Subject: High-vacuum pump for our bench-top leak detectors

Hello,

We build bench-top leak detectors and need a small turbomolecular pump to hang under the test chamber. We expect to take 600 a year.

The chamber has a JIS B 2290 VG65 port, so the pump needs that flange: 145 mm across, four 12 mm holes on a 120 mm circle, and an O-ring groove 85 to 95 mm across and 3 mm deep. The backing hose ends in KF16. We also fit a small vent valve with an M5 thread. The pump may reach 160 mm below the port and 90 mm from its own axis, and weigh 3.5 kg.

We need at least 45 L/s of nitrogen at the flange. Our dry backing pump is small, so the outlet may sit at 700 Pa and the pump must keep working. Once the backing line is below 100 Pa, the inlet has to reach 0.00001 Pa. Gases are air, nitrogen, helium and argon.

Our controller is fixed. It runs from 24 V and gives three motor phases, at most 100 W, 4 A a phase and 1,300 Hz. It reads one 10 kilohm temperature sensor and has no other inputs or outputs. Its cable ends in an MS3116F12-8S plug.

The detectors run day and night in rooms of 5 to 40 °C, with no fan or water for the pump. We bake the inlet flange at 80 °C. Bearings should last 17,500 hours, and our service bench must be able to change them without unsoldering any wiring. If the rotor ever seizes at full speed, the body must stay together and closed.

A precision machine shop will make the pump. It has no casting or moulding tools, and a single fitter assembles by hand.

Regards,
Purchasing and Vacuum Engineering

The designer's answer:

**700 Pa at one end, 0.00001 Pa at the other**

The two ends of this pump work in different gas. At 700 Pa a nitrogen molecule flies about 0.01 mm between collisions, so blades with 2 mm passages only stir the gas. Blades alone would need a much better backing pump. A grooved drag stage alone would hold the pressure but swallow too little at the inlet. I use both: blade rows above, and a spinning skirt in a grooved sleeve below.

The VG65 groove starts at 85 mm, which limits the rotor. I choose 83 mm over the blade tips. The inlet opening, 80 mm outside and 48 mm inside, has 32 cm²; at 11.8 L/s per cm² for nitrogen, 380 L/s arrives. The brief needs 12% of that to be caught.

Compression depends on tip speed. The controller stops at 1,300 Hz. A four-pole motor would then stop at 39,000 rpm and 170 m/s. A two-pole motor at 69,000 rpm needs 1,150 Hz and gives π × 0.083 × 1,150 = 300 m/s. I take that.

There are six moving rows and five fixed ones. Blade angles fall from 40° at the inlet, where the row must catch gas, to 20° lower down, where it must stop gas returning. Axial gaps are 0.75 mm at the closest.

The skirt is 68 mm across and runs in a 68.6 mm bore with eight spiral grooves over 40 mm of height, each 140 mm long along its spiral. The grooves taper from 2.5 to 0.5 mm deep. With the 0.3 mm gap added, the ideal pressure rise is 6 × viscosity × speed along the groove × groove length / (product of end depths) = 6 × 0.000018 × 236 × 0.14 / (0.0028 × 0.0008), about 1,600 Pa. Leakage, slip and side walls take roughly half; I estimate 825 Pa.

**A rotor that wraps round its own motor**

The rotor is 92 mm tall. With both bearings below it, 67.5 mm apart, I would use 160 mm before adding a cover or clearance under the port. So the rotor is a bell: the motor housing and upper bearing stand inside it, and the pump is 145 mm high.

Active magnetic bearings would avoid wear, but they need sensors and drives that this controller lacks. I use greased angular contact bearings with ceramic balls, rated 90,000 rpm. A wave spring, 7 N/mm squeezed 3 mm, preloads them with 21 N. Each sits in a steel holder floating on two silicone O-rings and a pad, which damp the rotor as it passes its critical speeds. The holder has 0.1 mm of radial room. Each pad also carries heat: 2 W/m K × 207 mm² / 1 mm = 0.4 W/K.

The rotor is one piece of 7075-T6. Six separate discs would mean six fits to keep tight and true. Hoop stress in the skirt is density × speed² = 2,810 × 235² = 155 MPa, against about 500 MPa yield when cold. Blade roots, bore, trim threads and creep at 120 °C are still to be worked out. The skirt grows 0.07 mm in radius, leaving 0.23 mm of drag gap when cold.

An aluminium bore on a steel shaft would loosen with heat: on 18 mm and 100 K, by 0.022 mm. I turn the fit inside out. The rotor has an 18 mm spigot, 0.015 mm tight in the cup of a hardened steel hub, so heat and speed tighten it. The hub is pressed on the shaft.

Since the rotor is one piece, the fixed blades must enter from the side as half rings. Spacers clamp their rims.

**Holding the stack, and a seized rotor**

The casing's inner shoulder clamps spacers, fixed blades and drag sleeve down onto the base. If casing and base also met outside, the stack could stay loose. I leave a 0.5 mm seam there and seal radially with an O-ring, squeezed from 2 to 1.5 mm.

Summing the rotor's rings gives an inertia near 0.00024 kg m². Stopped in 2 ms, that is 0.00024 × 7,226 / 0.002 = 870 N m. Four M4 screws should not carry this, so four 5 mm dowels on a 104 mm circle do: 870 / (4 × 0.052) = 4.2 kN each if shared evenly, or 213 MPa in shear. Grade 304 shears near 300 MPa, so four may bend but hold. If play in the holes leaves the load to two, 425 MPa shears them; thicker or hardened dowels are needed before release. The casing's 80 mm inlet lip is also smaller than the rotor.

**Wires in the vacuum**

Motor and bearings sit in the backing vacuum, so every seal is static. At 14 V rms between phases, 80 W less the controller's loss takes 3.2 A. The phase leads are PTFE-insulated AWG20, the largest the connector's cups accept. They leave the housing through a rubber grommet and make a loop in the 13 mm wide room round it. That slack lets the fitter solder the connector outside the pump. A clip then holds the loop clear of the rotor.

**Making 600**

Most round pieces are turned from 6061-T6 or stainless bar and tube, with fits that must agree finished in one chucking. The base gets three milled flats for connector, outlet and vent block. The rotor is turned, then its blades are cut on a five-axis mill, which needs room between them for the cutter. The half rings come to 6,000 a year in two shapes, enough for press tools that slit, fold and blank 0.5 mm sheet. Shaft and hub are hardened and ground. Core sheets are laser-cut and bonded. Bearings, magnet, spring, seals, connector, sensor and screws are bought.

The fitter puts dowels and the wound motor into the base, then the lower bearing in its carrier from below, with a shim picked to set the end play. The balanced spindle drops in from above. He solders and seats the connector, and clips the leads. Drag sleeve and rotor follow, then half rings and spacers from the bottom up, and the casing. Cover, outlet and vent block close the pump. Final balance uses screws in the rotor's top, reached through the inlet, and in the shaft nut, under the cover.

**Check against the brief**

- Port, outlet and plug: met; VG65, KF16 and a shell 12 receptacle.
- Vent valve: M5 thread met. The valve's body must fit a recess 12 mm across and 3 mm deep; I need its size from the buyer.
- Height 160 mm: met, 145 mm.
- Reach 90 mm: met, 78 mm at the outlet's rim.
- Mass 3.5 kg: met, about 3 kg.
- 45 L/s: to be tested. I estimate about 100 L/s, and rate the pump at 50.
- 700 Pa at the outlet: to be tested, estimate 825 Pa.
- 0.00001 Pa at the inlet: to be tested. An estimated compression of 18 million gives 100 / 18,000,000 = 0.0000056 Pa. Gas creeping between the clamped rings is not in that figure.
- Controller: met at 80 W, 3.2 A and 1,150 Hz, with one 10 kilohm sensor.
- 5 to 40 °C without a fan, and the 80 °C bake: to be tested, with the rotor kept under 120 °C.
- Gases: the materials suit the four named. Argon carries heat off the rotor poorly, so running on it is to be tested.
- Bearings for 17,500 hours: to be tested; I expect 20,000, but have no sum for it. Grease life at this speed and the bearings' heat must be worked out.
- Bearing change without unsoldering: met. The spindle leaves upward and the carrier downward. The rotor must be balanced again; whether the buyer's bench can do that is still to be asked.
- Seized rotor: to be tested, once the dowels are changed.
- No casting or moulding tools, one fitter: met.

Besides the dowels, three weak spots remain. The thin fixed blades are not sized for a full rush of air at speed, so the vent valve must be throttled. The side block has no restrictor yet; its bore must follow from what the blades can bear. The drag gap is small, and depends on several registers agreeing. In a cold sleeve, a skirt at 120 °C grows 0.08 mm more and can swing 0.1 in its holders. That leaves 0.05, and fits and positions can take more than 0.1, so it may touch: gap, fits or holder room must change. Renewing the connector's O-ring means unsoldering the connector and taking out rotor and drag sleeve, because the lead clip lies beneath them.

design.py (build123d, millimetres) builds the pieces and their assembly, and ends with product, the parts list, where each made piece names the folder of its shop programs. Its other words: bodies: what moves as one, the first standing still; joins: how the copies of a body hold; joints: a tree, each at 0 in the pose drawn; after: joints that move first; flexible: thin and springy; order: each copy with the way it comes from, and how far; show: about six seconds of the product at work; stands: false if it is held, hung or bolted down; mounted: what a wall, door or bench holds; along: threaded on before the wire is fixed; in_place: wound, tied or threaded where it sits; yearly: how many are made in a year; spec: the ratings, loads, sizes and flows of such a product; harnesses: wires and cables with their ends, holds and runs, cut to length; tolerances: datums, sizes and fits that matter, by piece. Part 1 of 2:

FILE: design.py
"""Compound turbomolecular pump, 50 L/s: six blade rows and a spiral drag stage, 69,000 rpm clockwise from the inlet."""

import math

from build123d import *


EDGE = 0.5  # usual chamfer
SLIP, REGISTER = 0.05, 0.02  # come off a spigot, and off one that sets the drag gap
CLEAR = {2.5: 2.9, 3: 3.4, 4: 4.5, 5: 5.5}
PITCH = {2: 0.4, 2.5: 0.45, 3: 0.5, 4: 0.7, 5: 0.8, 6: 1}

# Inlet flange, JIS B 2290 VG65
HEIGHT, FLANGE_D, FLANGE_T, INLET_D, INLET_LIP = 145, 145, 12, 80, 5.5
FLANGE_PCD, FLANGE_HOLE = 120, 12
INLET_GROOVE = (85, 95, 3)  # inside, outside, deep

# Body
NECK_D, BODY_D, CONE_Z, BASE_TOP, SEAM = 100, 113, 77, 57, 0.5  # the seam stays open, so the casing clamps the stator stack
COVER_D, COVER_H = 90, 14
CASING_PCD, CASING_TAP = 104, 9
DOWEL_D, DOWEL_L, DOWEL_CLEAR, DOWEL_DEEP = 5, 20, 5.2, 11  # four dowels take the torque of a rotor crash off the screws
JACK_TAP = 8  # two casing screws, moved to these threads, push the casing off its seal
FRONT_FLAT, SIDE_FLAT = 54, 48
BACK_FLAT = 51
STACK_D, SPIGOT_H = 92, 7
SPIGOT_GROOVE_D, SPIGOT_GROOVE_W, SPIGOT_GROOVE_UP = 89, 2.7, 2.5
WELL_D, WELL_Z, PLENUM_D, PLENUM_Z, HOLLOW_D = 76, 45, 70, 24, 62
COVER_PCD, COVER_TAP, COVER_FLOOR, COVER_SINK = 79, 8, 5, (8, 5)
COVER_GROOVE = (65, 70.6, 1.5)

# Ports; the exhaust is ISO 2861 KF16
KF_D, KF_RIM, KF_RECESS, KF_DEEP, KF_TAPER, KF_TUBE, PORT_D = 30, 3, 17.2, 2.5, 15, 20, 16
PORT_Z = 34
PORT_GROOVE = (19, 23.4, 1.15)
STUB_Z, STUB_L, STUB_FOOT_D, STUB_FOOT_T, STUB_PCD, STUB_TAP = 35.5, 26, 42, 4, 36, 7
BLOCK_L, BLOCK_W, BLOCK_T, BLOCK_LEG, BLOCK_CHANNEL = 56, 35, 6.5, 3.9, 50
BLOCK_BOLTS, BLOCK_TAP = (38, 22), 8.5
BLOCK_PAD_W, BLOCK_PAD_GAP, BLOCK_BOSS_D, BLOCK_BOSS_H = 31, 30.5, 18, 3.5
VENT_SINK, VENT_SEAT = (12, 3), (8.6, 4.15)  # across, deep

# Connector: MIL-DTL-26482 shell 12, insert 12-8, for the MS3116F12-8S plug of the controller's cable
SOCKET_Z, SOCKET_SQUARE, SOCKET_T, SOCKET_HOLES, SOCKET_TAP = 32.5, 26.2, 2.4, 20.6, 6.5
SOCKET_D, SOCKET_BORE, SOCKET_L, INSERT_L = 19, 16.4, 14, 8
PIN_D, PIN_TAIL, PIN_L = 1, 5, 17
SOLDER_CUP_D, SOLDER_CUP_BORE, SOLDER_CUP_DEEP = 1.6, 1.2, 3  # size 20 contacts, for wire up to AWG20
PINS = {"A": (-4.2, 3), "B": (0, 4.6), "C": (4.2, 3), "D": (-3, 0), "E": (0, -0.6), "F": (3, 0),
        "G": (-4.2, -3.4), "H": (4.2, -3.4)}

# Blade rows: height, angle, root diameter, blades
ROTOR_TOP, TIP_D, BLADE_T, RECESS_D, RECESS_DEEP = 138, 83, 0.8, 24, 13
INLET_ROW = (7, 40, 48, 30)
UPPER_ROW, MIDDLE_ROW, LOWER_ROW = (4.5, 30, 54, 30), (3, 25, 58, 27), (3, 20, 64, 24)
UPPER_STATOR, LOWER_STATOR = (4.5, 35, 52, 28), (3, 20, 62, 28)
ROWS = [INLET_ROW, UPPER_ROW, MIDDLE_ROW] + 3 * [LOWER_ROW]
STATORS = 2 * [UPPER_STATOR] + 3 * [LOWER_STATOR]
GAP, NEST_D, NEST_H = 0.75, 89, 1.5
STATOR_D, STATOR_RIM, SHEET, SPOKE, SLIT = 88.7, 2, 0.5, 1.2, 0.5
STATOR_TIP_D = TIP_D - 1  # the outer rim covers the gap round the rotor's tips, so no gas flies straight back

# Drag stage
SKIRT_D, SKIRT_BORE, BELL_D, CEILING_D, BELL_TOP = 68, 62, 47, 45, 109
DRAG_Z, DRAG_L, DRAG_GAP = 46, 40, 0.3
DRAG_STARTS, DRAG_LEAD, DRAG_WIDE = 8, 64, 5
DRAG_INLET, DRAG_OUTLET = 2.5, 0.5  # depths of the grooves
BLEED_D, BLEED_UP = 2.5, 2.5  # returns gas that creeps up outside the stack

# Spindle
HOUSING_D, HOUSING_FLANGE_D, HOUSING_FLANGE_T, HOUSING_PCD = 44, 60, 5, 51
WINDOW_D, WINDOW_Z, LEDGE_T, LEDGE_EYE = 5, 37, 2.5, 20
BEARING_D, LOWER_BORE, LOWER_W, LOWER_BALL, LOWER_Z = 19, 6, 6, 3.2, 22
UPPER_BORE, UPPER_W, UPPER_BALL, UPPER_Z = 10, 5, 2.4, 90  # the thick journal keeps the shaft's bending mode above full speed
HOLDER_D, HOLDER_LIP, HOLDER_SEAT, UPPER_EYE, LOWER_EYE = 25.3, 2, 25.5, 16, 11.5
HOLDER_BORE = 19.01  # the outer rings slide in it, so the spring doesn't work against the O-rings
DAMPER_D, DAMPER_W, DAMPER_SPAN, DAMPER_LAND = 23, 2, 4, 1.5
PAD_EYE, PAD_D, PAD_T = 19, 25, 1
WAVE_H, WAVE_POCKET, SHIM_T, END_PLAY = 3, 16, 0.5, 0.25  # the shim is picked to give this end play within 0.05, which sets the preload
CARRIER_T, CARRIER_L, CARRIER_VENT_AT, HEAD_HOLE = 3, 20, [(15.3, 0)], 6.5
RETAINER_D, RETAINER_T, RETAINER_PCD, RETAINER_TAP = 43, 2.5, 35, 6.5
SHAFT_Z, SHAFT_TOP, SHAFT_D, THREAD_D, THREAD_L, SEAT_D, STUD_D = 7, 134.5, 12.5, 6, 10, 9.5, 7
RELIEF, RELIEF_D, LEAD_IN, LOWER_SHOULDER, TAIL_FLATS, TAIL_L = 1.5, 4.6, 0.2, 10, 4.5, 4
NUT_D, NUT_T, NUT_STEM, NUT_L, NUT_PCD, NUT_HOLE = 17, 4, 9.5, 10.5, 13, 2
NUT_LOCK_T, SCREW_LOCK_T, WASHER_T = 0.7, 0.45, 1.6

# The rotor's aluminium spigot stands in the cup of a steel hub, so that speed and heat tighten the fit
HUB_WAIST, CUP_D, CUP_BORE, CUP_Z, CUP_DEEP, ROTOR_BORE = 18, 22, 18, 104, 4.5, 7.5
CUP_FIT, SEAT_FIT, SLEEVE_FIT = 0.015, 0.01, 0.06  # interferences
TRIM_PCD, TRIM_TAP = 18, 6  # M3 for trim screws, and for the puller

# Motor: two poles, three phases in six slots
CORE_D, CORE_BORE, CORE_Z, CORE_L = 36, 18, 53, 20
SLOTS, SLOT_OUT, SLOT_IN, SLOT_MOUTH, TOOTH_W, LINER = 6, 29, 20, 1.6, 3.6, 0.2
END_TURN_D, END_TURN_H = 31, 9
MAGNET_D, MAGNET_BORE, SLEEVE_D = 15, 12, 16.6

# Wiring; angles count from the connector toward +x
LEAD_R, LEAD_PITCH = 11.5, 2  # where the phase leads leave the lower end turns
THERMISTOR, THERMISTOR_R, THERMISTOR_ANGLE = (3, 2, 2), 13, 50
BUSH_BORE, BUSH_D, BUSH_T, BUSH_SINK_D = 3, 8, 1.5, 10  # a grommet, sunk into the housing so that it passes the base's bore
NOTCH_W, NOTCH_R = 7, 25  # in that bore: the leads pass here as the motor goes in
CLIP_BORE, CLIP_W, CLIP_T, CLIP_REACH = 3, 6, 0.6, 5
LUG_D, LUG_T, LUG_REACH, LUG_BARREL = 5.5, 0.8, 10, (1.7, 3.4, 5)  # barrel: inside, outside, long
FLOOR_PCD, CLIP_ANGLE, EARTH_ANGLE, LUG_ANGLE = 58.5, 35, -60, 45  # two M3 screws in the plenum's floor, and the way the lug points

# Heights that follow from these
BASE_H, STACK_Z, CASING_Z = BASE_TOP - COVER_H, BASE_TOP + SPIGOT_H, BASE_TOP + SEAM
ROW_Z = [ROTOR_TOP - sum(r[0] for r in ROWS[:i + 1] + STATORS[:i]) - 2 * GAP * i for i in range(len(ROWS))]
STATOR_Z = [z - GAP - stator[0] for z, stator in zip(ROW_Z, STATORS)]
SPACER_Z = [z + SHEET for z in STATOR_Z]
UPPER_SPACER_H, LOWER_SPACER_H = STATOR_Z[0] - SPACER_Z[1], STATOR_Z[-2] - SPACER_Z[-1]
SHOULDER_Z = SPACER_Z[0] + UPPER_SPACER_H
SHROUD_D, DRAG_BORE = TIP_D + 2 * GAP, SKIRT_D + 2 * DRAG_GAP
CARRIER_Z, SHIM_Z, HUB_Z = COVER_H - CARRIER_T, LOWER_Z - SHIM_T, UPPER_Z + UPPER_W
WAVE_Z = SHIM_Z - WAVE_H
LOWER_HOLDER_Z, UPPER_HOLDER_TOP = WAVE_Z - HOLDER_LIP, HUB_Z + HOLDER_LIP
HOUSING_TOP, RECESS_Z, SHAFT_L = UPPER_HOLDER_TOP + PAD_T, ROTOR_TOP - RECESS_DEEP, SHAFT_TOP - SHAFT_Z

# A holder's two damping rings stand either side of the balls; measured from its lip
LOWER_DAMPERS, UPPER_DAMPERS = ((balls - DAMPER_SPAN / 2, balls + DAMPER_SPAN / 2) for balls in (LOWER_Z + LOWER_W / 2 - LOWER_HOLDER_Z, HOLDER_LIP + UPPER_W / 2))
LOWER_HOLDER_L, UPPER_HOLDER_L = (dampers[1] + DAMPER_W / 2 + DAMPER_LAND for dampers in (LOWER_DAMPERS, UPPER_DAMPERS))
LEDGE_Z = UPPER_HOLDER_TOP - UPPER_HOLDER_L - GAP
LEAD_Z, LOOP_Z, LUG_Z = CORE_Z - END_TURN_H, PLENUM_Z + CLIP_T + CLIP_BORE / 2, PLENUM_Z + SCREW_LOCK_T
BUSH_R, LOOP_R = CORE_D / 2 + BUSH_T, FLOOR_PCD / 2 - CLIP_REACH

# The base's three flats, facing outward
FRONT = Plane((0, -FRONT_FLAT, SOCKET_Z - COVER_H), (1, 0, 0), (0, -1, 0))
SIDE = Plane((-SIDE_FLAT, 0, PORT_Z - COVER_H), (0, -1, 0), (-1, 0, 0))
BACK = Plane((0, BACK_FLAT, STUB_Z - COVER_H), (-1, 0, 0), (0, 1, 0))
BUSH_SEAT = Plane((0, -BUSH_R, WINDOW_Z - COVER_H), (1, 0, 0), (0, -1, 0))  # on the motor housing
ON_FLOOR = (Align.CENTER, Align.CENTER, Align.MIN)
SUNK = (Align.CENTER, Align.CENTER, Align.MAX)


def bolt_circle(pcd, count=4, start=45):
    turns = [math.radians(start + 360 * i / count) for i in range(count)]
    return [(pcd / 2 * math.cos(a), pcd / 2 * math.sin(a)) for a in turns]


def bolt_grid(wide, high):
    return [(x * wide / 2, y * high / 2) for x, y in ((1, 1), (-1, 1), (-1, -1), (1, -1))]


def around(r, angle, z=0):
    """A place at an angle from the connector's side."""
    return [r * math.sin(math.radians(angle)), -r * math.cos(math.radians(angle)), z]


FLANGE_AT, CASING_AT, COVER_AT = bolt_circle(FLANGE_PCD), bolt_circle(CASING_PCD), bolt_circle(COVER_PCD)
HOUSING_AT, RETAINER_AT, STUB_AT = bolt_circle(HOUSING_PCD), bolt_circle(RETAINER_PCD, 3, 90), bolt_circle(STUB_PCD)
DOWEL_AT, JACK_AT, CARRIER_AT = bolt_circle(CASING_PCD, 4, 55), bolt_circle(CASING_PCD, 2, 35), bolt_circle(HOUSING_PCD, 4, 0)
TRIM_AT, NUT_TRIM_AT, NUT_SPANNER_AT = bolt_circle(TRIM_PCD, 6, 0), bolt_circle(NUT_PCD, 4, 0), bolt_circle(NUT_PCD)
SOCKET_AT, BLOCK_AT = bolt_grid(SOCKET_HOLES, SOCKET_HOLES), bolt_grid(*BLOCK_BOLTS)
CLIP_AT, EARTH_AT = (tuple(around(FLOOR_PCD / 2, angle)[:2]) for angle in (CLIP_ANGLE, EARTH_ANGLE))


def above(datum, *corners):
    """Corners (diameter, height in the pump, chamfer if any), measured from a piece's own end face."""
    return [(d, z - datum, *size) for d, z, *size in corners]


def turned(corners):
    """The revolve of corners (diameter, z, chamfer if any)."""
    with BuildPart() as body:
        with BuildSketch(Plane.XZ) as half:
            Polygon(*[(c[0] / 2, c[1]) for c in corners], align=None)
            for d, z, size in (c for c in corners if len(c) == 3):
                chamfer(half.vertices().sort_by_distance((d / 2, z, 0))[0], size)
        revolve(axis=Axis.Z)
    return body.part


def ring(inside, outside, high):
    return turned([(inside, 0), (outside, 0), (outside, high), (inside, high)])


def face_groove(inside, outside, deep):
    return ring(inside, outside, -deep)


def blind_hole(d, deep, core, further):
    """A tapped or reamed hole below z = 0, whose core is drilled further."""
    floor = -deep - further
    return turned([(0, 0), (0, floor - 0.18 * core), (core, floor), (core, -deep), (d, -deep), (d, 0)])


def tapped(d, deep):
    return blind_hole(d, deep, d - PITCH[d], 3 * PITCH[d])


def blades(row):
    """A row of flat blades on z = 0, whose upper edges lead clockwise."""
    high, angle, root_d, count = row
    run, half = high / 2 / math.tan(math.radians(angle)), BLADE_T / 2 / math.sin(math.radians(angle))
    with BuildPart() as blade:
        with BuildSketch(Plane.YZ):
            Polygon((run - half, 0), (run + half, 0), (half - run, high), (-half - run, high), align=None)
        extrude(amount=TIP_D)
        add(ring(root_d - 1, TIP_D, high), mode=Mode.INTERSECT)
    return [Rot(Z=360 * i / count) * blade.part for i in range(count)]


CASING_OUT = above(CASING_Z, (BODY_D, CASING_Z, 0.2), (BODY_D, CONE_Z), (NECK_D, CONE_Z + (BODY_D - NECK_D) / 2),
                   (NECK_D, HEIGHT - FLANGE_T), (FLANGE_D, HEIGHT - FLANGE_T, EDGE), (FLANGE_D, HEIGHT, EDGE))
CASING_IN = above(CASING_Z, (STACK_D + 1.4, CASING_Z), (STACK_D, CASING_Z + 1.8), (STACK_D, SHOULDER_Z),
                  (SHROUD_D, SHOULDER_Z), (SHROUD_D, HEIGHT - INLET_LIP), (INLET_D, HEIGHT - INLET_LIP), (INLET_D, HEIGHT, EDGE))


def make_casing():
    with BuildPart() as casing:
        add(turned(CASING_OUT + CASING_IN[::-1]))
        with Locations((0, 0, HEIGHT - CASING_Z)):
            add(face_groove(*INLET_GROOVE), mode=Mode.SUBTRACT)
            with Locations(*FLANGE_AT):
                Hole(FLANGE_HOLE / 2, FLANGE_T)
        with Locations(*CASING_AT):
            add(tapped(4, CASING_TAP), rotation=(180, 0, 0), mode=Mode.SUBTRACT)
        with Locations(*DOWEL_AT):
            Hole(DOWEL_CLEAR / 2, DOWEL_DEEP)
    return casing.part


SEAL_Z = BASE_TOP + SPIGOT_GROOVE_UP
BASE_OUT = above(COVER_H, (BODY_D, COVER_H, EDGE), (BODY_D, BASE_TOP, 0.2), (STACK_D - 2 * SLIP, BASE_TOP), (STACK_D - 2 * SLIP, STACK_Z, EDGE))
BASE_IN = above(COVER_H, (HOLLOW_D, COVER_H, EDGE), (HOLLOW_D, COVER_H + HOUSING_FLANGE_T), (HOUSING_D, COVER_H + HOUSING_FLANGE_T, EDGE),
                (HOUSING_D, PLENUM_Z), (PLENUM_D, PLENUM_Z), (PLENUM_D, WELL_Z - (WELL_D - PLENUM_D) / 2),
                (WELL_D, WELL_Z), (WELL_D, STACK_Z, EDGE))


def make_base():
    with BuildPart() as base:
        add(turned(BASE_OUT + BASE_IN[::-1]))
        with Locations((0, 0, SEAL_Z - COVER_H)):
            add(ring(SPIGOT_GROOVE_D, BODY_D, SPIGOT_GROOVE_W), mode=Mode.SUBTRACT)
        with Locations(*CASING_AT):
            Hole(CLEAR[4] / 2)
        with Locations(*JACK_AT):
            Hole(4 / 2)
            Hole(CLEAR[4] / 2, BASE_H - JACK_TAP)
        with Locations((0, 0, BASE_H)), Locations(*DOWEL_AT):
            add(blind_hole(DOWEL_D, DOWEL_DEEP, DOWEL_D - 0.2, 1), mode=Mode.SUBTRACT)
        with Locations(*HOUSING_AT):
            Hole(3 / 2)
        with BuildSketch(Plane.XY.offset(HOUSING_FLANGE_T)):  # the leads' notch, and threads for their clip and the earth screw
            SlotCenterPoint((0, -HOUSING_D / 2), (0, -NOTCH_R), NOTCH_W)
            with Locations(CLIP_AT, EARTH_AT):
                Circle(3 / 2)
        extrude(amount=PLENUM_Z - COVER_H - HOUSING_FLANGE_T, mode=Mode.SUBTRACT)
        with Locations(*COVER_AT):
            add(tapped(4, COVER_TAP), rotation=(180, 0, 0), mode=Mode.SUBTRACT)
        for flat, places, d, deep in ((FRONT, SOCKET_AT, 2.5, SOCKET_TAP), (SIDE, BLOCK_AT, 5, BLOCK_TAP), (BACK, STUB_AT, 3, STUB_TAP)):
            with Locations(flat):
                Box(BODY_D, BODY_D, BODY_D, align=ON_FLOOR, mode=Mode.SUBTRACT)
                Hole(PORT_D / 2, BODY_D / 2)
                with Locations(*places):
                    add(tapped(d, deep), mode=Mode.SUBTRACT)
        with Locations(FRONT, BACK):
            add(face_groove(*PORT_GROOVE), mode=Mode.SUBTRACT)
    return base.part


COVER_OUT = [(COVER_D, 0, EDGE), (COVER_D, COVER_H, EDGE)]
COVER_IN = [(0, 0), (0, COVER_FLOOR), (HOLLOW_D, COVER_FLOOR), (HOLLOW_D, COVER_H)]


def make_cover():
    with BuildPart() as cover:
        add(turned(COVER_OUT + COVER_IN[::-1]))
        with Locations((0, 0, COVER_H)):
            add(face_groove(*COVER_GROOVE), mode=Mode.SUBTRACT)
        with Locations(Rot(X=180)), Locations(*COVER_AT):
            CounterBoreHole(CLEAR[4] / 2, COVER_SINK[0] / 2, COVER_SINK[1])
    return cover.part


def make_side_block():  # its M5 port takes the vent screw, or a vent or purge valve
    with BuildPart() as block:
        with Locations((0, 0, -BLOCK_LEG)):
            Box(BLOCK_L, BLOCK_W, BLOCK_LEG + BLOCK_T, align=ON_FLOOR)
        fillet(block.edges().filter_by(Axis.Z), 2 * EDGE)
        chamfer(block.edges().group_by(Axis.Z)[-1], EDGE)
        with BuildSketch():  # the channel leaves a pad under each pair of bolts
            Rectangle(BLOCK_PAD_GAP, BLOCK_W)
            with GridLocations(0, BLOCK_PAD_W + BLOCK_W, 1, 2):
                RectangleRounded(BLOCK_CHANNEL, BLOCK_W, (BLOCK_W - BLOCK_PAD_W) / 2)
        extrude(amount=-BLOCK_LEG, mode=Mode.SUBTRACT)
        Cylinder(BLOCK_BOSS_D / 2, BLOCK_BOSS_H, align=SUNK)  # carries the seal
        with Locations((0, 0, BLOCK_T)):
            for d, deep in (VENT_SINK, VENT_SEAT):
                CounterBoreHole(5 / 2, d / 2, deep)
        with Locations(*BLOCK_AT):
            Hole(CLEAR[5] / 2)
    return block.part


KF_BACK = STUB_L - KF_RIM - (KF_D - KF_TUBE) / 2 * math.tan(math.radians(KF_TAPER))
STUB_OUT = [(STUB_FOOT_D, 0, EDGE), (STUB_FOOT_D, STUB_FOOT_T, EDGE), (KF_TUBE, STUB_FOOT_T), (KF_TUBE, KF_BACK), (KF_D, STUB_L - KF_RIM), (KF_D, STUB_L, 0.2)]
STUB_IN = [(PORT_D, 0), (PORT_D, STUB_L - KF_DEEP), (KF_RECESS, STUB_L - KF_DEEP), (KF_RECESS, STUB_L, 0.2)]


def make_exhaust_stub():
    with BuildPart() as stub:
        add(turned(STUB_OUT + STUB_IN[::-1]))
        with Locations(*STUB_AT):
            Hole(CLEAR[3] / 2, STUB_FOOT_T)
    return stub.part


# The hub between two rows clears the stator's inner rim.
NECKS = [stator[2] - 2 * (STATOR_RIM + GAP) for stator in STATORS]
ROTOR_OUT = above(DRAG_Z, (SKIRT_D, DRAG_Z, EDGE), (SKIRT_D, DRAG_Z + DRAG_L), (LOWER_ROW[2], DRAG_Z + DRAG_L))
for row, z, neck, next_row, next_z in list(zip(ROWS[1:], ROW_Z[1:], NECKS, ROWS, ROW_Z))[::-1]:
    ROTOR_OUT += above(DRAG_Z, (row[2], z + row[0]), (neck, z + row[0]), (neck, next_z), (next_row[2], next_z))
ROTOR_OUT += above(DRAG_Z, (INLET_ROW[2], ROTOR_TOP))
ROTOR_IN = above(DRAG_Z, (SKIRT_BORE, DRAG_Z, EDGE), (SKIRT_BORE, DRAG_Z + DRAG_L - 6), (BELL_D, ROW_Z[-1]), (BELL_D, CUP_Z - 2),
                 (CEILING_D, CUP_Z - 1), (CEILING_D, BELL_TOP), (CUP_BORE + CUP_FIT, BELL_TOP), (CUP_BORE + CUP_FIT, CUP_Z, 0.3), (ROTOR_BORE, CUP_Z),
                 (ROTOR_BORE, RECESS_Z), (RECESS_D, RECESS_Z), (RECESS_D, ROTOR_TOP, 0.2))


def make_rotor():
    with BuildPart() as rotor:
        add(turned(ROTOR_OUT + ROTOR_IN[::-1]))
        with Locations((0, 0, RECESS_Z - DRAG_Z)), Locations(*TRIM_AT):
            add(tapped(3, TRIM_TAP), mode=Mode.SUBTRACT)
        add([Pos(Z=z - DRAG_Z) * blade for row, z in zip(ROWS, ROW_Z) for blade in blades(row)])
    return rotor.part


WAIST_Z, FLARE_Z = HOUSING_TOP + EDGE, HOUSING_TOP + RETAINER_T + 1
HUB_OUT = above(HUB_Z, (SHAFT_D, HUB_Z), (SHAFT_D, WAIST_Z), (HUB_WAIST, WAIST_Z), (HUB_WAIST, FLARE_Z), (CUP_D, FLARE_Z), (CUP_D, CUP_Z + CUP_DEEP, 0.3))
HUB_IN = above(HUB_Z, (SEAT_D, HUB_Z), (SEAT_D, CUP_Z), (CUP_BORE, CUP_Z), (CUP_BORE, CUP_Z + CUP_DEEP, 0.3))


def make_rotor_hub():  # clamps the upper bearing; its ground length sets the blade gaps
    return turned(HUB_OUT + HUB_IN[::-1])


def stator_cell(row, inset):
    """The window beside one spoke; with an inset, the flat blade in it, which hangs on the spoke."""
    pitch = math.radians(360 / row[3])
    inner, outer = row[2] / 2 + inset, STATOR_TIP_D / 2 - inset
    free_edge = [(r * math.cos(pitch - inset / r), r * math.sin(pitch - inset / r)) for r in (outer, inner)]
    return [(inner, SPOKE + inset / 2), (outer, SPOKE + inset / 2), *free_edge]


def bend_allowance(row):
    return math.radians(row[1]) * (1 + 0.38) * SHEET


def stator_half(row):  # blades are folded up from the spokes and lean against the rotor's
    _, angle, root_d, count = row
    flat = stator_cell(row, SLIT)
    hinge = Axis((*flat[0], 2 * SHEET), (1, 0, 0))
    with BuildPart() as blade:
        with BuildSketch(Plane(Pos(hinge.position) * Rot(X=angle) * Pos(-hinge.position))):
            Polygon(*flat[:2], *[(x, y - bend_allowance(row)) for x, y in flat[2:]], align=None)
        extrude(amount=SHEET)
        revolve(blade.faces().sort_by(Axis.Y)[0], hinge.reverse(), angle)
    with BuildPart() as stator:
        with BuildSketch():
            Circle(STATOR_D / 2)
            Circle(root_d / 2 - STATOR_RIM, mode=Mode.SUBTRACT)
            Rectangle(STACK_D, STACK_D, align=(Align.CENTER, Align.MAX), mode=Mode.SUBTRACT)
            with PolarLocations(0, count // 2, 0, 180):
                Polygon(*stator_cell(row, 0), align=None, mode=Mode.SUBTRACT)
                Polygon((flat[0][0], SPOKE), (flat[1][0], SPOKE), flat[1], flat[0], align=None)
        extrude(amount=SHEET)
        with PolarLocations(0, count // 2, 0, 180):
            add(blade.part)
    return stator.part


def make_upper_stator():
    return stator_half(UPPER_STATOR)


def make_lower_stator():
    return stator_half(LOWER_STATOR)


def spacer_corners(high):  # its lip goes round the stator halves and nests on the ring below
    outside, step = STACK_D - 2 * SLIP, NEST_D - 2 * SLIP
    return [(outside, -NEST_H, 0.2), (outside, high - NEST_H, 0.2), (step, high - NEST_H), (step, high, 0.2),
            (SHROUD_D, high), (SHROUD_D, 0), (NEST_D, 0), (NEST_D, -NEST_H, 0.2)]


def make_upper_spacer():
    return turned(spacer_corners(UPPER_SPACER_H))


def make_lower_spacer():
    return turned(spacer_corners(LOWER_SPACER_H))


DRAG_OUTSIDE = above(DRAG_Z, (WELL_D - REGISTER, DRAG_Z, EDGE), (WELL_D - REGISTER, STACK_Z), (STACK_D - 4 * SLIP, STACK_Z, EDGE),
                     (STACK_D - 4 * SLIP, STATOR_Z[-1] - NEST_H), (NEST_D - 2 * SLIP, STATOR_Z[-1] - NEST_H), (NEST_D - 2 * SLIP, STATOR_Z[-1], 0.2))
DRAG_INSIDE = above(DRAG_Z, (DRAG_BORE, DRAG_Z), (DRAG_BORE, DRAG_Z + DRAG_L), (SHROUD_D, DRAG_Z + DRAG_L), (SHROUD_D, STATOR_Z[-1]))


DRAG_TAPER = (DRAG_INLET - DRAG_OUTLET) / DRAG_L


def drag_groove():  # right-handed, and shallower toward the outlet
    floor, cone = DRAG_BORE / 2 + DRAG_OUTLET - DRAG_WIDE * DRAG_TAPER, math.atan(DRAG_TAPER)
    with BuildPart() as groove:
        with BuildLine():
            Helix(DRAG_LEAD / math.cos(cone), DRAG_L + 2 * DRAG_WIDE, floor, center=(0, 0, -DRAG_WIDE), cone_angle=math.degrees(cone))
        with BuildSketch(Plane.XZ), Locations((floor, -DRAG_WIDE)):
            Rectangle(DRAG_INLET + 1, DRAG_WIDE, align=(Align.MAX, Align.CENTER))
        sweep(is_frenet=True)
    return groove.part


def make_drag_stator():
    with BuildPart() as sleeve:
        add(turned(DRAG_OUTSIDE + DRAG_INSIDE[::-1]))
        with PolarLocations(0, DRAG_STARTS):
            add(drag_groove(), mode=Mode.SUBTRACT)
        with Locations(Plane.XZ), Locations((0, DRAG_L + BLEED_UP)):
            Cylinder(BLEED_D / 2, STACK_D, align=ON_FLOOR, mode=Mode.SUBTRACT)
    return sleeve.part


HOUSING_OUT = above(COVER_H, (HOUSING_FLANGE_D, COVER_H, EDGE), (HOUSING_FLANGE_D, COVER_H + HOUSING_FLANGE_T, EDGE),
                    (HOUSING_D - REGISTER, COVER_H + HOUSING_FLANGE_T), (HOUSING_D - REGISTER, HOUSING_TOP, EDGE))
HOUSING_IN = above(COVER_H, (CORE_D, COVER_H, EDGE), (CORE_D, CORE_Z + CORE_L), (END_TURN_D + 2, CORE_Z + CORE_L), (END_TURN_D + 2, LEDGE_Z - LEDGE_T),
                   (LEDGE_EYE, LEDGE_Z - LEDGE_T), (LEDGE_EYE, LEDGE_Z), (HOLDER_SEAT, LEDGE_Z), (HOLDER_SEAT, HOUSING_TOP - 1), (HOLDER_SEAT + 1, HOUSING_TOP))


def make_motor_housing():
    with BuildPart() as housing:
        add(turned(HOUSING_OUT + HOUSING_IN[::-1]))
        with Locations(*HOUSING_AT):
            Hole(CLEAR[3] / 2)
        with Locations(*CARRIER_AT):
            Hole(3 / 2)
        with Locations((0, 0, HOUSING_TOP - COVER_H)), Locations(*RETAINER_AT):
            add(tapped(3, RETAINER_TAP), mode=Mode.SUBTRACT)
        with Locations(Plane.XZ), Locations((0, WINDOW_Z - COVER_H)):
            Hole(WINDOW_D / 2)  # the leads leave at the front, the motor breathes at the back
        with Locations(BUSH_SEAT):
            Cylinder(BUSH_SINK_D / 2, HOUSING_D / 2, align=ON_FLOOR, mode=Mode.SUBTRACT)
    return housing.part


CARRIER_OUT = [(HOUSING_FLANGE_D, 0, EDGE), (HOUSING_FLANGE_D, CARRIER_T, EDGE), (CORE_D - REGISTER, CARRIER_T), (CORE_D - REGISTER, CARRIER_L, EDGE)]
CARRIER_IN = above(CARRIER_Z, (PAD_EYE, CARRIER_Z), (PAD_EYE, LOWER_HOLDER_Z - PAD_T), (HOLDER_SEAT, LOWER_HOLDER_Z - PAD_T))
CARRIER_IN += [(HOLDER_SEAT, CARRIER_L - 1), (HOLDER_SEAT + 1, CARRIER_L)]


def make_bearing_carrier():  # a drift through its eye pushes the holder out
    with BuildPart() as carrier:
        add(turned(CARRIER_OUT + CARRIER_IN[::-1]))
        with Locations(*CARRIER_AT):
            Hole(CLEAR[3] / 2)
        with Locations(*HOUSING_AT):
            Hole(HEAD_HOLE / 2)
        with Locations(*CARRIER_VENT_AT):
            Hole(BLEED_D / 2)  # the room in the cover breathes here, not through the bearing
    return carrier.part


RETAINER = [(RETAINER_D, 0), (RETAINER_D, RETAINER_T, EDGE), (PAD_EYE, RETAINER_T), (PAD_EYE, 0)]


def make_bearing_retainer():
    with BuildPart() as retainer:
        add(turned(RETAINER))
        with Locations(*RETAINER_AT):
            Hole(CLEAR[3] / 2)
    return retainer.part


UPPER_HOLDER_IN = [(UPPER_EYE, 0), (UPPER_EYE, HOLDER_LIP), (HOLDER_BORE, HOLDER_LIP), (HOLDER_BORE, UPPER_HOLDER_L, 0.3)]
LOWER_HOLDER_IN = above(LOWER_HOLDER_Z, (LOWER_EYE, LOWER_HOLDER_Z), (LOWER_EYE, WAVE_Z), (WAVE_POCKET, WAVE_Z),
                        (WAVE_POCKET, SHIM_Z - END_PLAY), (HOLDER_BORE, SHIM_Z - END_PLAY)) + [(HOLDER_BORE, LOWER_HOLDER_L, 0.3)]


def bearing_holder(inside, dampers):  # floats on two O-rings and a pad
    with BuildPart() as holder:
        add(turned([(HOLDER_D, 0, 0.3), (HOLDER_D, inside[-1][1], 0.3), *inside[::-1]]))
        with Locations(*[(0, 0, z - DAMPER_W / 2) for z in dampers]):
            add(ring(DAMPER_D, HOLDER_SEAT, DAMPER_W), mode=Mode.SUBTRACT)
    return holder.part


def make_bearing_holder():
    return bearing_holder(UPPER_HOLDER_IN, UPPER_DAMPERS)


def make_spring_holder():  # for the lower bearing; its step catches the shim if the rotor is pushed down
    return bearing_holder(LOWER_HOLDER_IN, LOWER_DAMPERS)


def make_damping_pad():  # takes the preload, shears as the holder swings, and leads the bearing's heat away
    return ring(PAD_EYE, PAD_D, PAD_T)


# Shaft steps from below (diameter, upper end, lead-in if any), and its reliefs (diameter, lower end)
SHAFT_STEPS = above(SHAFT_Z, (THREAD_D, LOWER_Z), (LOWER_BORE, LOWER_Z + LOWER_W), (LOWER_SHOULDER, LOWER_Z + LOWER_W + 2),
                    (MAGNET_BORE - SLIP, CORE_Z + CORE_L), (MAGNET_D, UPPER_Z - 4), (SHAFT_D, UPPER_Z), (UPPER_BORE, HUB_Z - 0.3, LEAD_IN),
                    (SEAT_D + SEAT_FIT, CUP_Z - EDGE, LEAD_IN), (STUD_D, SHAFT_TOP - THREAD_L - RELIEF), (THREAD_D, SHAFT_TOP, 0.7))
SHAFT_RELIEFS = above(SHAFT_Z, (RELIEF_D, LOWER_Z - EDGE), (RELIEF_D, SHAFT_TOP - THREAD_L - RELIEF))


def shaft_corners(steps):
    corners = [(THREAD_D, 0, 0.7)]
    for step, (next_d, *_) in zip(steps, steps[1:]):
        if next_d != step[0]:
            corners += [step, (next_d, step[1])]
    return corners + steps[-1:]


def make_shaft():
    # Each end also gets a 2 mm centre hole for grinding
    with BuildPart() as shaft:
        add(turned([(0, 0), *shaft_corners(SHAFT_STEPS), (0, SHAFT_L)]))
        for d, z in SHAFT_RELIEFS:
            with Locations((0, 0, z)):
                add(ring(d, MAGNET_D, RELIEF), mode=Mode.SUBTRACT)
        with GridLocations(0, TAIL_FLATS + THREAD_D, 1, 2):  # a spanner holds the tail while the nuts are turned
            Box(THREAD_D, THREAD_D, TAIL_L, align=ON_FLOOR, mode=Mode.SUBTRACT)
    return shaft.part


NUT_OUT = [(NUT_D, 0, 0.2), (NUT_D, NUT_T, 0.2), (NUT_STEM, NUT_T), (NUT_STEM, NUT_L, 0.2)]


def make_shaft_nut():  # the lower plane for trim screws, reached with the cover off
    with BuildPart() as nut:
        add(turned(NUT_OUT + [(THREAD_D, NUT_L), (THREAD_D, 0)]))
        with Locations(*NUT_TRIM_AT, *NUT_SPANNER_AT):
            Hole(NUT_HOLE / 2)
    return nut.part


SLEEVE = [(SLEEVE_D, 0), (SLEEVE_D, CORE_L), (MAGNET_D + 0.3, CORE_L), (MAGNET_D - SLEEVE_FIT, CORE_L - 0.7), (MAGNET_D - SLEEVE_FIT, 0)]


def make_magnet_sleeve():
    return turned(SLEEVE)


def motor_slots(inset):
    with BuildSketch() as slots:
        Circle(SLOT_OUT / 2 - inset)
        Circle(SLOT_IN / 2 + inset, mode=Mode.SUBTRACT)
        with PolarLocations(SLOT_IN / 2, SLOTS):
            Rectangle(SLOT_IN, TOOTH_W + 2 * inset, mode=Mode.SUBTRACT)
    return slots.sketch


def make_motor_core():
    with BuildPart() as core:
        with BuildSketch():
            Circle(CORE_D / 2 - SLIP)
            Circle(CORE_BORE / 2, mode=Mode.SUBTRACT)
            add(motor_slots(0), mode=Mode.SUBTRACT)
            with PolarLocations(SLOT_IN / 2, SLOTS, 180 / SLOTS):
                Rectangle(TOOTH_W, SLOT_MOUTH, mode=Mode.SUBTRACT)
        extrude(amount=CORE_L)
    return core.part


def make_winding():
    with BuildPart() as winding:
        extrude(motor_slots(LINER), amount=CORE_L)
        with Locations((0, 0, -END_TURN_H), (0, 0, CORE_L)):
            add(ring(SLOT_IN, END_TURN_D, END_TURN_H))
    return winding.part


# Bought parts
def make_connector():
    with BuildPart() as shell:
        with BuildSketch():
            RectangleRounded(SOCKET_SQUARE, SOCKET_SQUARE, 2.5)
            with Locations(*SOCKET_AT):
                Circle(CLEAR[2.5] / 2, mode=Mode.SUBTRACT)
        extrude(amount=SOCKET_T)
        add(turned([(0, 0), (SOCKET_D + 1, 0), (SOCKET_D + 1, 6, 0.4), (SOCKET_D, 6), (SOCKET_D, SOCKET_L, 0.3), (0, SOCKET_L)]))
        with Locations((0, 0, SOCKET_L - 3)), PolarLocations(SOCKET_D / 2, 3, 30):
            Cylinder(1, 3, rotation=(0, 90, 0))  # bayonet studs
        Hole(SOCKET_BORE / 2)
        for angle in (90, -10, -60, -120, -170):
            with Locations(Rot(Z=angle) * Pos(SOCKET_BORE / 2, 0, INSERT_L)):
                Box(1.2, 1.6, SOCKET_L, align=ON_FLOOR, mode=Mode.SUBTRACT)  # keyways
    return shell.part


def make_connector_insert():
    with BuildPart() as insert:
        Cylinder(SOCKET_BORE / 2, INSERT_L, align=ON_FLOOR)
        with Locations(*PINS.values()):
            Hole(PIN_D / 2)
    return insert.part


def make_connector_pin():
    cup = [(0, SOLDER_CUP_DEEP), (SOLDER_CUP_BORE, SOLDER_CUP_DEEP), (SOLDER_CUP_BORE, 0), (SOLDER_CUP_D, 0), (SOLDER_CUP_D, PIN_TAIL - 1)]
    return turned([*cup, (PIN_D, PIN_TAIL - 1), (PIN_D, PIN_L, 0.3), (0, PIN_L)])


def shank(d, length):
    return turned([(0, -length), (d, -length, 0.12 * d), (d, 0), (0, 0)])


def hexagon(flats, high):
    slope = 0.1 * flats * math.tan(math.radians(30))
    with BuildPart() as head:
        with BuildSketch():
            RegularPolygon(flats / 2, 6, major_radius=False)
        extrude(amount=high)
        add(turned([(0, 0), (0.98 * flats, 0), (1.18 * flats, slope), (1.18 * flats, high - slope), (0.98 * flats, high), (0, high)]), mode=Mode.INTERSECT)
    return head.part


def make_cap_screw(d, length, vent=0):
    head, key = {3: (5.5, 2.5), 4: (7, 3)}[d]
    with BuildPart() as screw:
        add([shank(d, length), turned([(0, 0), (head, 0), (head, d, d / 10), (0, d)])])
        with BuildSketch(Plane.XY.offset(d)):
            RegularPolygon(key / 2, 6, major_radius=False)
        extrude(amount=-0.55 * d, mode=Mode.SUBTRACT)
        if vent:
            Hole(vent / 2)
    return screw.part


def make_connector_screw():
    with BuildPart() as screw:
        Cylinder(2.5, 2.1, align=ON_FLOOR)
        fillet(screw.edges().sort_by(Axis.Z)[-1], 1.1)
        add(shank(2.5, 8))
        with Locations((0, 0, 2.1)), PolarLocations(0, 2, 45, 180):
            Box(2.6, 0.6, 1.2, align=SUNK, mode=Mode.SUBTRACT)
    return screw.part


def make_block_bolt():
    with BuildPart() as bolt:
        add([hexagon(8, 3.5), shank(5, 20)])
    return bolt.part


def make_vent_screw():
    with BuildPart() as screw:
        add([shank(5, 8), turned([(0, 0), (9.5, 0), (9.5, 0.4), (8.6, 1.1), (3.8, 2.75), (0, 2.75)])])
        with BuildSketch(Plane.XY.offset(2.75)):
            RegularPolygon(3 / 2, 6, major_radius=False)
        extrude(amount=-1.6, mode=Mode.SUBTRACT)
    return screw.part


def make_dowel():
    return turned([(0, 0), (DOWEL_D, 0, EDGE), (DOWEL_D, DOWEL_L, EDGE), (0, DOWEL_L)])


def make_rotor_nut():
    with BuildPart() as nut:
        add(hexagon(10, 5.2))
        Hole(THREAD_D / 2)
    return nut.part


def make_spring_washer():
    with BuildPart() as washer:
        add(ring(5.1, 9.2, 1.2))
        with Locations(Location((4.6, 0, 0.6), (30, 0, 0))):
            Box(4.6, 0.3, 5, mode=Mode.SUBTRACT)
    return washer.part


def make_wave_spring(high):  # three turns of strip, crest on crest
    thick, rise, path = 0.25, 0.28, []
    swing = (high - thick - 3 * rise) / 2
    for turn in (i / 30 for i in range(91)):
        trough, crest = (min(max(t, 0), 2) for t in (turn - 1, turn))
        path.append((2 * math.pi * turn, rise * turn + swing * (trough + (crest - trough) * math.sin(2.5 * math.pi * turn) ** 2)))
    rims = [Edge.make_spline([(d / 2 * math.cos(a), d / 2 * math.sin(a), z) for a, z in path], parameters=[a for a, _ in path]) for d in (12.5, 15.5)]
    with BuildPart() as spring:
        extrude(Face.make_surface_from_curves(*rims), amount=thick, dir=(0, 0, 1))
    return spring.part


def inner_ring(bore, wide, ball):
    pitch_d = (bore + BEARING_D) / 2
    with BuildPart() as inner:
        add(ring(bore, pitch_d - 0.6 * ball, wide))
        with Locations((0, 0, wide / 2)):
            Torus(pitch_d / 2, ball / 2)
    return inner.part


def outer_ring(bore, wide, ball):
    pitch_d = (bore + BEARING_D) / 2
    with BuildPart() as outer:
        add(turned([(pitch_d + 0.6 * ball, 0), (BEARING_D, 0, 0.3), (BEARING_D, wide, 0.3), (pitch_d + 0.6 * ball, wide)]))
        with Locations((0, 0, wide / 2)):
            Torus(pitch_d / 2, ball / 2 + 0.02, mode=Mode.SUBTRACT)
    return outer.part


def o_ring(bore, cord):
    with BuildPart() as seal:
        Torus((bore + cord) / 2, cord / 2)
    return seal.part


def make_magnet():
    return ring(MAGNET_BORE, MAGNET_D, CORE_L)


def make_wire_bush():
    with BuildPart() as bush:
        with Locations((0, 0, 0), (0, 0, -2 * BUSH_T)):
            Cylinder(BUSH_D / 2, BUSH_T, align=ON_FLOOR)
        fillet(bush.edges(), 0.4 * BUSH_T)
        Cylinder(WINDOW_D / 2, BUSH_T, align=SUNK)
        Hole(BUSH_BORE / 2)
    return bush.part


def make_lead_clip():  # its screw stands at the origin, the leads run along x
    with BuildPart() as clip:
        with BuildSketch(Plane.YZ):
            with Locations((-CLIP_W / 2, 0)):
                Rectangle(CLIP_REACH + CLIP_W / 2, 2 * CLIP_T, align=Align.MIN)
            with Locations((CLIP_REACH, CLIP_BORE / 2 + CLIP_T)):
                Circle(CLIP_BORE / 2 + CLIP_T)
                Circle(CLIP_BORE / 2, mode=Mode.SUBTRACT)
        extrude(amount=CLIP_W / 2, both=True)
        fillet(clip.edges().filter_by(Axis.Z).group_by(Axis.Y)[0], 0.4 * CLIP_W)
        Hole(CLEAR[3] / 2)
    return clip.part


def make_earth_lug():
    with BuildPart() as lug:
        with BuildSketch():
            Circle(LUG_D / 2)
            Rectangle(LUG_BARREL[1] - LUG_T, LUG_REACH - LUG_BARREL[2] / 2, align=(Align.CENTER, Align.MAX))
        extrude(amount=LUG_T)
        Hole(3.2 / 2)
        with Locations(Plane.XZ.offset(LUG_REACH - LUG_BARREL[2])), Locations((0, LUG_BARREL[1] / 2)):
            add(ring(*LUG_BARREL))
    return lug.part


def make_thermistor():
    with BuildPart() as bead:
        Box(*THERMISTOR, align=SUNK)
    return bead.part


if __name__ == "__main__":
    front, side, back = (Pos(Z=COVER_H) * flat.location for flat in (FRONT, SIDE, BACK))
    over = Rot(X=180)
    upper_stator, lower_stator, upper_spacer, lower_spacer = make_upper_stator(), make_lower_stator(), make_upper_spacer(), make_lower_spacer()
    damper, pad, port_seal, pin = o_ring(DAMPER_D, 1.5), make_damping_pad(), o_ring(PORT_GROOVE[0], 1.5), make_connector_pin()
    lower_mount, upper_mount, block_face = Pos(Z=LOWER_HOLDER_Z), Pos(Z=UPPER_HOLDER_TOP) * over, side * Pos(Z=BLOCK_LEG + BLOCK_T)
    housing_seats, carrier_seats = [Pos(*at, COVER_H) * over for at in HOUSING_AT], [Pos(*at, CARRIER_Z) * over for at in CARRIER_AT]
    retainer_seats = [Pos(*at, HOUSING_TOP + RETAINER_T) for at in RETAINER_AT]
    clip_seat, earth_seat = Pos(*CLIP_AT, PLENUM_Z + 2 * CLIP_T), Pos(*EARTH_AT, LUG_Z + LUG_T)
    assembly = Compound(children=[
        Pos(Z=COVER_H) * make_base(),  # Base-1
        Pos(Z=CASING_Z) * make_casing(),  # Casing-1
        Location() * make_cover(),  # Cover-1
        side * Pos(Z=BLOCK_LEG) * make_side_block(),  # Side block-1
        *[Pos(*at, BASE_TOP - DOWEL_L / 2) * make_dowel() for at in DOWEL_AT],  # Dowel
        back * make_exhaust_stub(),  # Exhaust stub-1
        Pos(Z=DRAG_Z) * make_rotor(),  # Rotor-1
        Pos(Z=DRAG_Z) * make_drag_stator(),  # Drag stator-1
        *[Pos(Z=z) * Rot(Z=90 * i + a) * upper_stator for i, z in enumerate(STATOR_Z[:2]) for a in (0, 180)],  # Upper stator
        *[Pos(Z=z) * Rot(Z=90 * i + a) * lower_stator for i, z in enumerate(STATOR_Z[2:]) for a in (0, 180)],  # Lower stator
        *[Pos(Z=z) * upper_spacer for z in SPACER_Z[:2]],  # Upper spacer
        *[Pos(Z=z) * lower_spacer for z in SPACER_Z[2:]],  # Lower spacer
        Pos(Z=COVER_H) * make_motor_housing(),  # Motor housing-1
        Pos(Z=CARRIER_Z) * make_bearing_carrier(),  # Bearing carrier-1
        Pos(Z=HOUSING_TOP) * make_bearing_retainer(),  # Bearing retainer-1
        lower_mount * make_spring_holder(),  # Spring holder-1
        upper_mount * make_bearing_holder(),  # Bearing holder-1
        *[lower_mount * Pos(Z=z) * damper for z in LOWER_DAMPERS],  # Damping ring
        *[upper_mount * Pos(Z=z) * damper for z in UPPER_DAMPERS],  # Damping ring
        *[mount * Pos(Z=-PAD_T) * pad for mount in (lower_mount, upper_mount)],  # Damping pad
        Pos(Z=WAVE_Z - 0.2) * make_wave_spring(WAVE_H + 0.4),  # Wave spring-1
        Pos(Z=SHIM_Z) * ring(13, 18.9, SHIM_T),  # Preload shim-1
        Pos(Z=SHAFT_Z) * make_shaft(),  # Shaft-1
        Pos(Z=LOWER_Z) * inner_ring(LOWER_BORE, LOWER_W, LOWER_BALL),  # Lower bearing inner-1
        Pos(Z=LOWER_Z) * outer_ring(LOWER_BORE, LOWER_W, LOWER_BALL),  # Lower bearing outer-1
        Pos(Z=UPPER_Z) * inner_ring(UPPER_BORE, UPPER_W, UPPER_BALL),  # Upper bearing inner-1
        Pos(Z=UPPER_Z) * outer_ring(UPPER_BORE, UPPER_W, UPPER_BALL),  # Upper bearing outer-1
        Pos(Z=LOWER_Z - NUT_L) * make_shaft_nut(),  # Shaft nut-1
        Pos(Z=HUB_Z) * make_rotor_hub(),  # Rotor hub-1

        Pos(Z=RECESS_Z) * ring(6.4, 12, WASHER_T),  # Rotor washer-1
        Pos(Z=RECESS_Z + WASHER_T) * ring(6.4, 10, NUT_LOCK_T),  # Nut lock washer-1
        Pos(Z=RECESS_Z + WASHER_T + NUT_LOCK_T) * make_rotor_nut(),  # Rotor nut-1
        Pos(Z=CORE_Z) * make_magnet(),  # Magnet-1
        Pos(Z=CORE_Z) * make_magnet_sleeve(),  # Magnet sleeve-1
        Pos(Z=CORE_Z) * make_motor_core(),  # Motor core-1
        Pos(Z=CORE_Z) * make_winding(),  # Winding-1
        Rot(Z=THERMISTOR_ANGLE) * Pos(0, -THERMISTOR_R, LEAD_Z) * make_thermistor(),  # Thermistor-1
        Pos(Z=COVER_H) * BUSH_SEAT.location * make_wire_bush(),  # Wire bush-1
        Pos(*CLIP_AT, PLENUM_Z) * Rot(Z=CLIP_ANGLE) * make_lead_clip(),  # Lead clip-1
        Pos(*EARTH_AT, LUG_Z) * Rot(Z=LUG_ANGLE) * make_earth_lug(),  # Earth lug-1
        front * make_connector(),  # Connector-1
        front * make_connector_insert(),  # Connector insert-1
        *[front * Pos(*at, -PIN_TAIL) * pin for at in PINS.values()],  # Connector pin
        *[front * Pos(*at, SOCKET_T) * make_connector_screw() for at in SOCKET_AT],  # Connector screw
        *[flat * Pos(Z=-PORT_GROOVE[2] / 2) * port_seal for flat in (front, back)],  # Port O-ring
        Pos(Z=SEAL_Z + SPIGOT_GROOVE_W / 2) * o_ring(SPIGOT_GROOVE_D, 2),  # Casing O-ring-1
        Pos(Z=COVER_H - COVER_GROOVE[2] / 2) * o_ring(COVER_GROOVE[0], 2),  # Cover O-ring-1
        side * Pos(Z=BLOCK_LEG / 2) * o_ring(BLOCK_BOSS_D, 5),  # Block O-ring-1
        block_face * Pos(Z=-(VENT_SINK[1] + VENT_SEAT[1]) / 2) * o_ring(5, 1.5),  # Vent O-ring-1
        block_face * Pos(Z=-VENT_SINK[1]) * make_vent_screw(),  # Vent screw-1
        *[block_face * Pos(*at) * ring(5.3, 10, 1) for at in BLOCK_AT],  # Block washer
        *[block_face * Pos(*at, 1) * make_spring_washer() for at in BLOCK_AT],  # Spring washer
        *[block_face * Pos(*at, 2.2) * make_block_bolt() for at in BLOCK_AT],  # Block bolt
        *[back * Pos(*at, STUB_FOOT_T) * make_cap_screw(3, 10) for at in STUB_AT],  # Stub screw
        *[Pos(*at, COVER_H) * over * make_cap_screw(4, 50) for at in CASING_AT],  # Casing screw
        *[Pos(*at, COVER_SINK[1]) * over * make_cap_screw(4, 16) for at in COVER_AT],  # Cover screw
        *[seat * ring(3.2, 5.5, SCREW_LOCK_T) for seat in housing_seats + carrier_seats + retainer_seats],  # Screw lock washer
        *[seat * Pos(Z=SCREW_LOCK_T) * make_cap_screw(3, 10) for seat in housing_seats],  # Housing screw
        *[seat * Pos(Z=SCREW_LOCK_T) * make_cap_screw(3, 8, vent=0.8) for seat in carrier_seats + retainer_seats],  # Vented screw
        *[seat * ring(3.2, 5.5, SCREW_LOCK_T) for seat in (clip_seat, Pos(*EARTH_AT, PLENUM_Z), earth_seat)],  # Screw lock washer
        clip_seat * Pos(Z=SCREW_LOCK_T) * make_cap_screw(3, 6),  # Clip screw-1
        earth_seat * Pos(Z=SCREW_LOCK_T) * make_cap_screw(3, 6),  # Earth screw-1
    ])


def copies(name, count, first=1):
    return [f"{name}-{i}" for i in range(first, first + count)]


def put(names, way, travel):
    return {"put": [names] if isinstance(names, str) else names, "from": way, "travel": travel}


def stage(stator, first, way, spacer):
    """Two stator halves slide in between the rows, and a spacer drops over them."""
    return [put(f"{stator}-{first}", way, 50), put(f"{stator}-{first + 1}", [-v for v in way], 50), put(spacer, UP, 60)]


def cups(letters):
    places = {k: [PINS[k][0], PIN_TAIL - FRONT_FLAT, SOCKET_Z + PINS[k][1]] for k in letters}
    return {"on": f"Connector pin-{list(PINS).index(letters[0]) + 1}", "by": "solder", "at": places[letters[0]], "out": BACKWARD, "pins": places, "amps": 5}


def made(folder, material="aluminium 6061-T6", finish="aluminium"):
    return {"folder": folder, "material": material, "finish": finish}


def fit(d, z, band, **more):
    return {"at": [d / 2, 0, z], "size": band, **more}


def level(d, z, within, **more):
    return {"at": [d / 2, 0, z], "place": within, **more}


def hybrid(size, grams):
    return {"bought": f"hybrid angular contact bearing {size}, 15 deg, P4, Si3N4 balls, PAI cage, shields, vacuum grease, 90,000 rpm",
            "material": "stainless steel 440C", "finish": "bright steel", "grams": grams}


def stainless(standard):
    return {"bought": standard, "material": "stainless steel 304", "finish": "stainless"}


def fkm(size):
    return {"bought": f"ORING {size}", "material": "rubber FKM", "finish": "black rubber"}


UP, DOWN, LEFT, FORWARD, BACKWARD = [0, 0, 1], [0, 0, -1], [-1, 0, 0], [0, -1, 0], [0, 1, 0]
CONNECTOR = "hermetic bayonet receptacle MIL-DTL-26482, 12-8 P, 8 pins, 60 V 5 A"
CLAMP_D, JS4 = SHROUD_D + 2, [-0.002, 0.002]
LUG_MOUTH = list(Vector(*EARTH_AT, LUG_Z) + Vector(around(LUG_REACH, LUG_ANGLE, LUG_BARREL[1] / 2)))
PHASE_A, THERMISTOR_A = 3.2, 0.001  # the phases carry this while the pump starts

product = {
    "name": "Compound turbomolecular vacuum pump, 50 L/s",
    "yearly": 600,
    "pieces": {
        "Base": made("base"),
        "Casing": made("casing"),
        "Cover": made("cover", finish="#d2ab58 anodised aluminium"),
        "Side block": made("side_block"),
        "Exhaust stub": made("exhaust_stub", "stainless steel 304", "stainless"),
        "Rotor": made("rotor", "aluminium 7075-T6"),
        "Drag stator": made("drag_stator"),
        "Upper stator": made("upper_stator", "aluminium 5052-H32"),
        "Lower stator": made("lower_stator", "aluminium 5052-H32"),
        "Upper spacer": made("upper_spacer"),
        "Lower spacer": made("lower_spacer"),
        "Motor housing": made("motor_housing"),
        "Bearing carrier": made("bearing_carrier"),
        "Bearing retainer": made("bearing_retainer", "stainless steel 304", "stainless"),
        "Bearing holder": made("bearing_holder", "stainless steel 304", "stainless"),
        "Spring holder": made("spring_holder", "stainless steel 304", "stainless"),
        "Damping pad": made("damping_pad", "silicone", "grey rubber"),  # low-outgassing sheet filled with ceramic, 2 W/m K, 50 Shore A
        "Shaft": made("shaft", "stainless steel 420", "bright steel") | {"threads": [
            {"male": True, "d": THREAD_D, "pitch": 1, "from": [0, 0, a], "to": [0, 0, b]} for a, b in ((0, LOWER_Z - SHAFT_Z), (SHAFT_L - THREAD_L, SHAFT_L))]},
        "Shaft nut": made("shaft_nut", "stainless steel 304", "stainless") | {"threads": [
            {"male": False, "d": THREAD_D, "pitch": 1, "from": [0, 0, 0], "to": [0, 0, NUT_L]}]},
        "Rotor hub": made("rotor_hub", "stainless steel 420", "bright steel"),
        "Magnet sleeve": made("magnet_sleeve", "titanium grade 5", "titanium"),
        "Motor core": made("motor_core", "electrical steel NO20", "steel"),
        "Winding": made("winding", "copper winding", "copper"),
        "Magnet": {"bought": "SmCo ring magnet 15 x 12 x 20, ground to h6, magnetised across", "material": "magnet SmCo", "finish": "nickel", "grams": 11},
        "Thermistor": {"bought": "NTC thermistor 10k, glass, with twisted AWG26 PTFE leads", "material": "glass", "finish": "clear", "grams": 0.1},
        # The two bearings stand face to face.
        **{f"Lower bearing {part}": hybrid("726 C, 6 x 19 x 6", 3.5) for part in ("inner", "outer")},
        **{f"Upper bearing {part}": hybrid("71800 C, 10 x 19 x 5", 2.5) for part in ("inner", "outer")},
        "Wave spring": {"bought": "crest-to-crest wave spring 15.5 x 12.5 x 0.25, 3 turns, 6 free, 21 N at 3", "material": "stainless spring steel 301",
                        "finish": "bright steel", "grams": 0.4, "flexible": True},
        "Preload shim": stainless("shim ring 13 x 19 x 0.5, DIN 988") | {"grams": 0.6},
        "Connector": {"bought": CONNECTOR, "material": "steel", "finish": "nickel", "grams": 18},
        "Connector insert": {"bought": CONNECTOR, "material": "glass", "finish": "#9c1f26 plastic", "grams": 4},  # glass under a red silicone face
        "Connector pin": {"bought": CONNECTOR, "material": "nickel alloy Kovar", "finish": "gold", "grams": 0.1},
        "Block O-ring": fkm("18x5"),
        "Vent O-ring": fkm("5x1.5"),
        "Wire bush": {"bought": "FKM grommet for a 5 mm hole, 5 x 3, 1.5 mm panel", "material": "rubber FKM", "finish": "black rubber", "grams": 0.3},
        "Lead clip": stainless("P-clip 3 mm, band 6 x 0.6, PTFE-coated stainless, M3") | {"grams": 0.6},
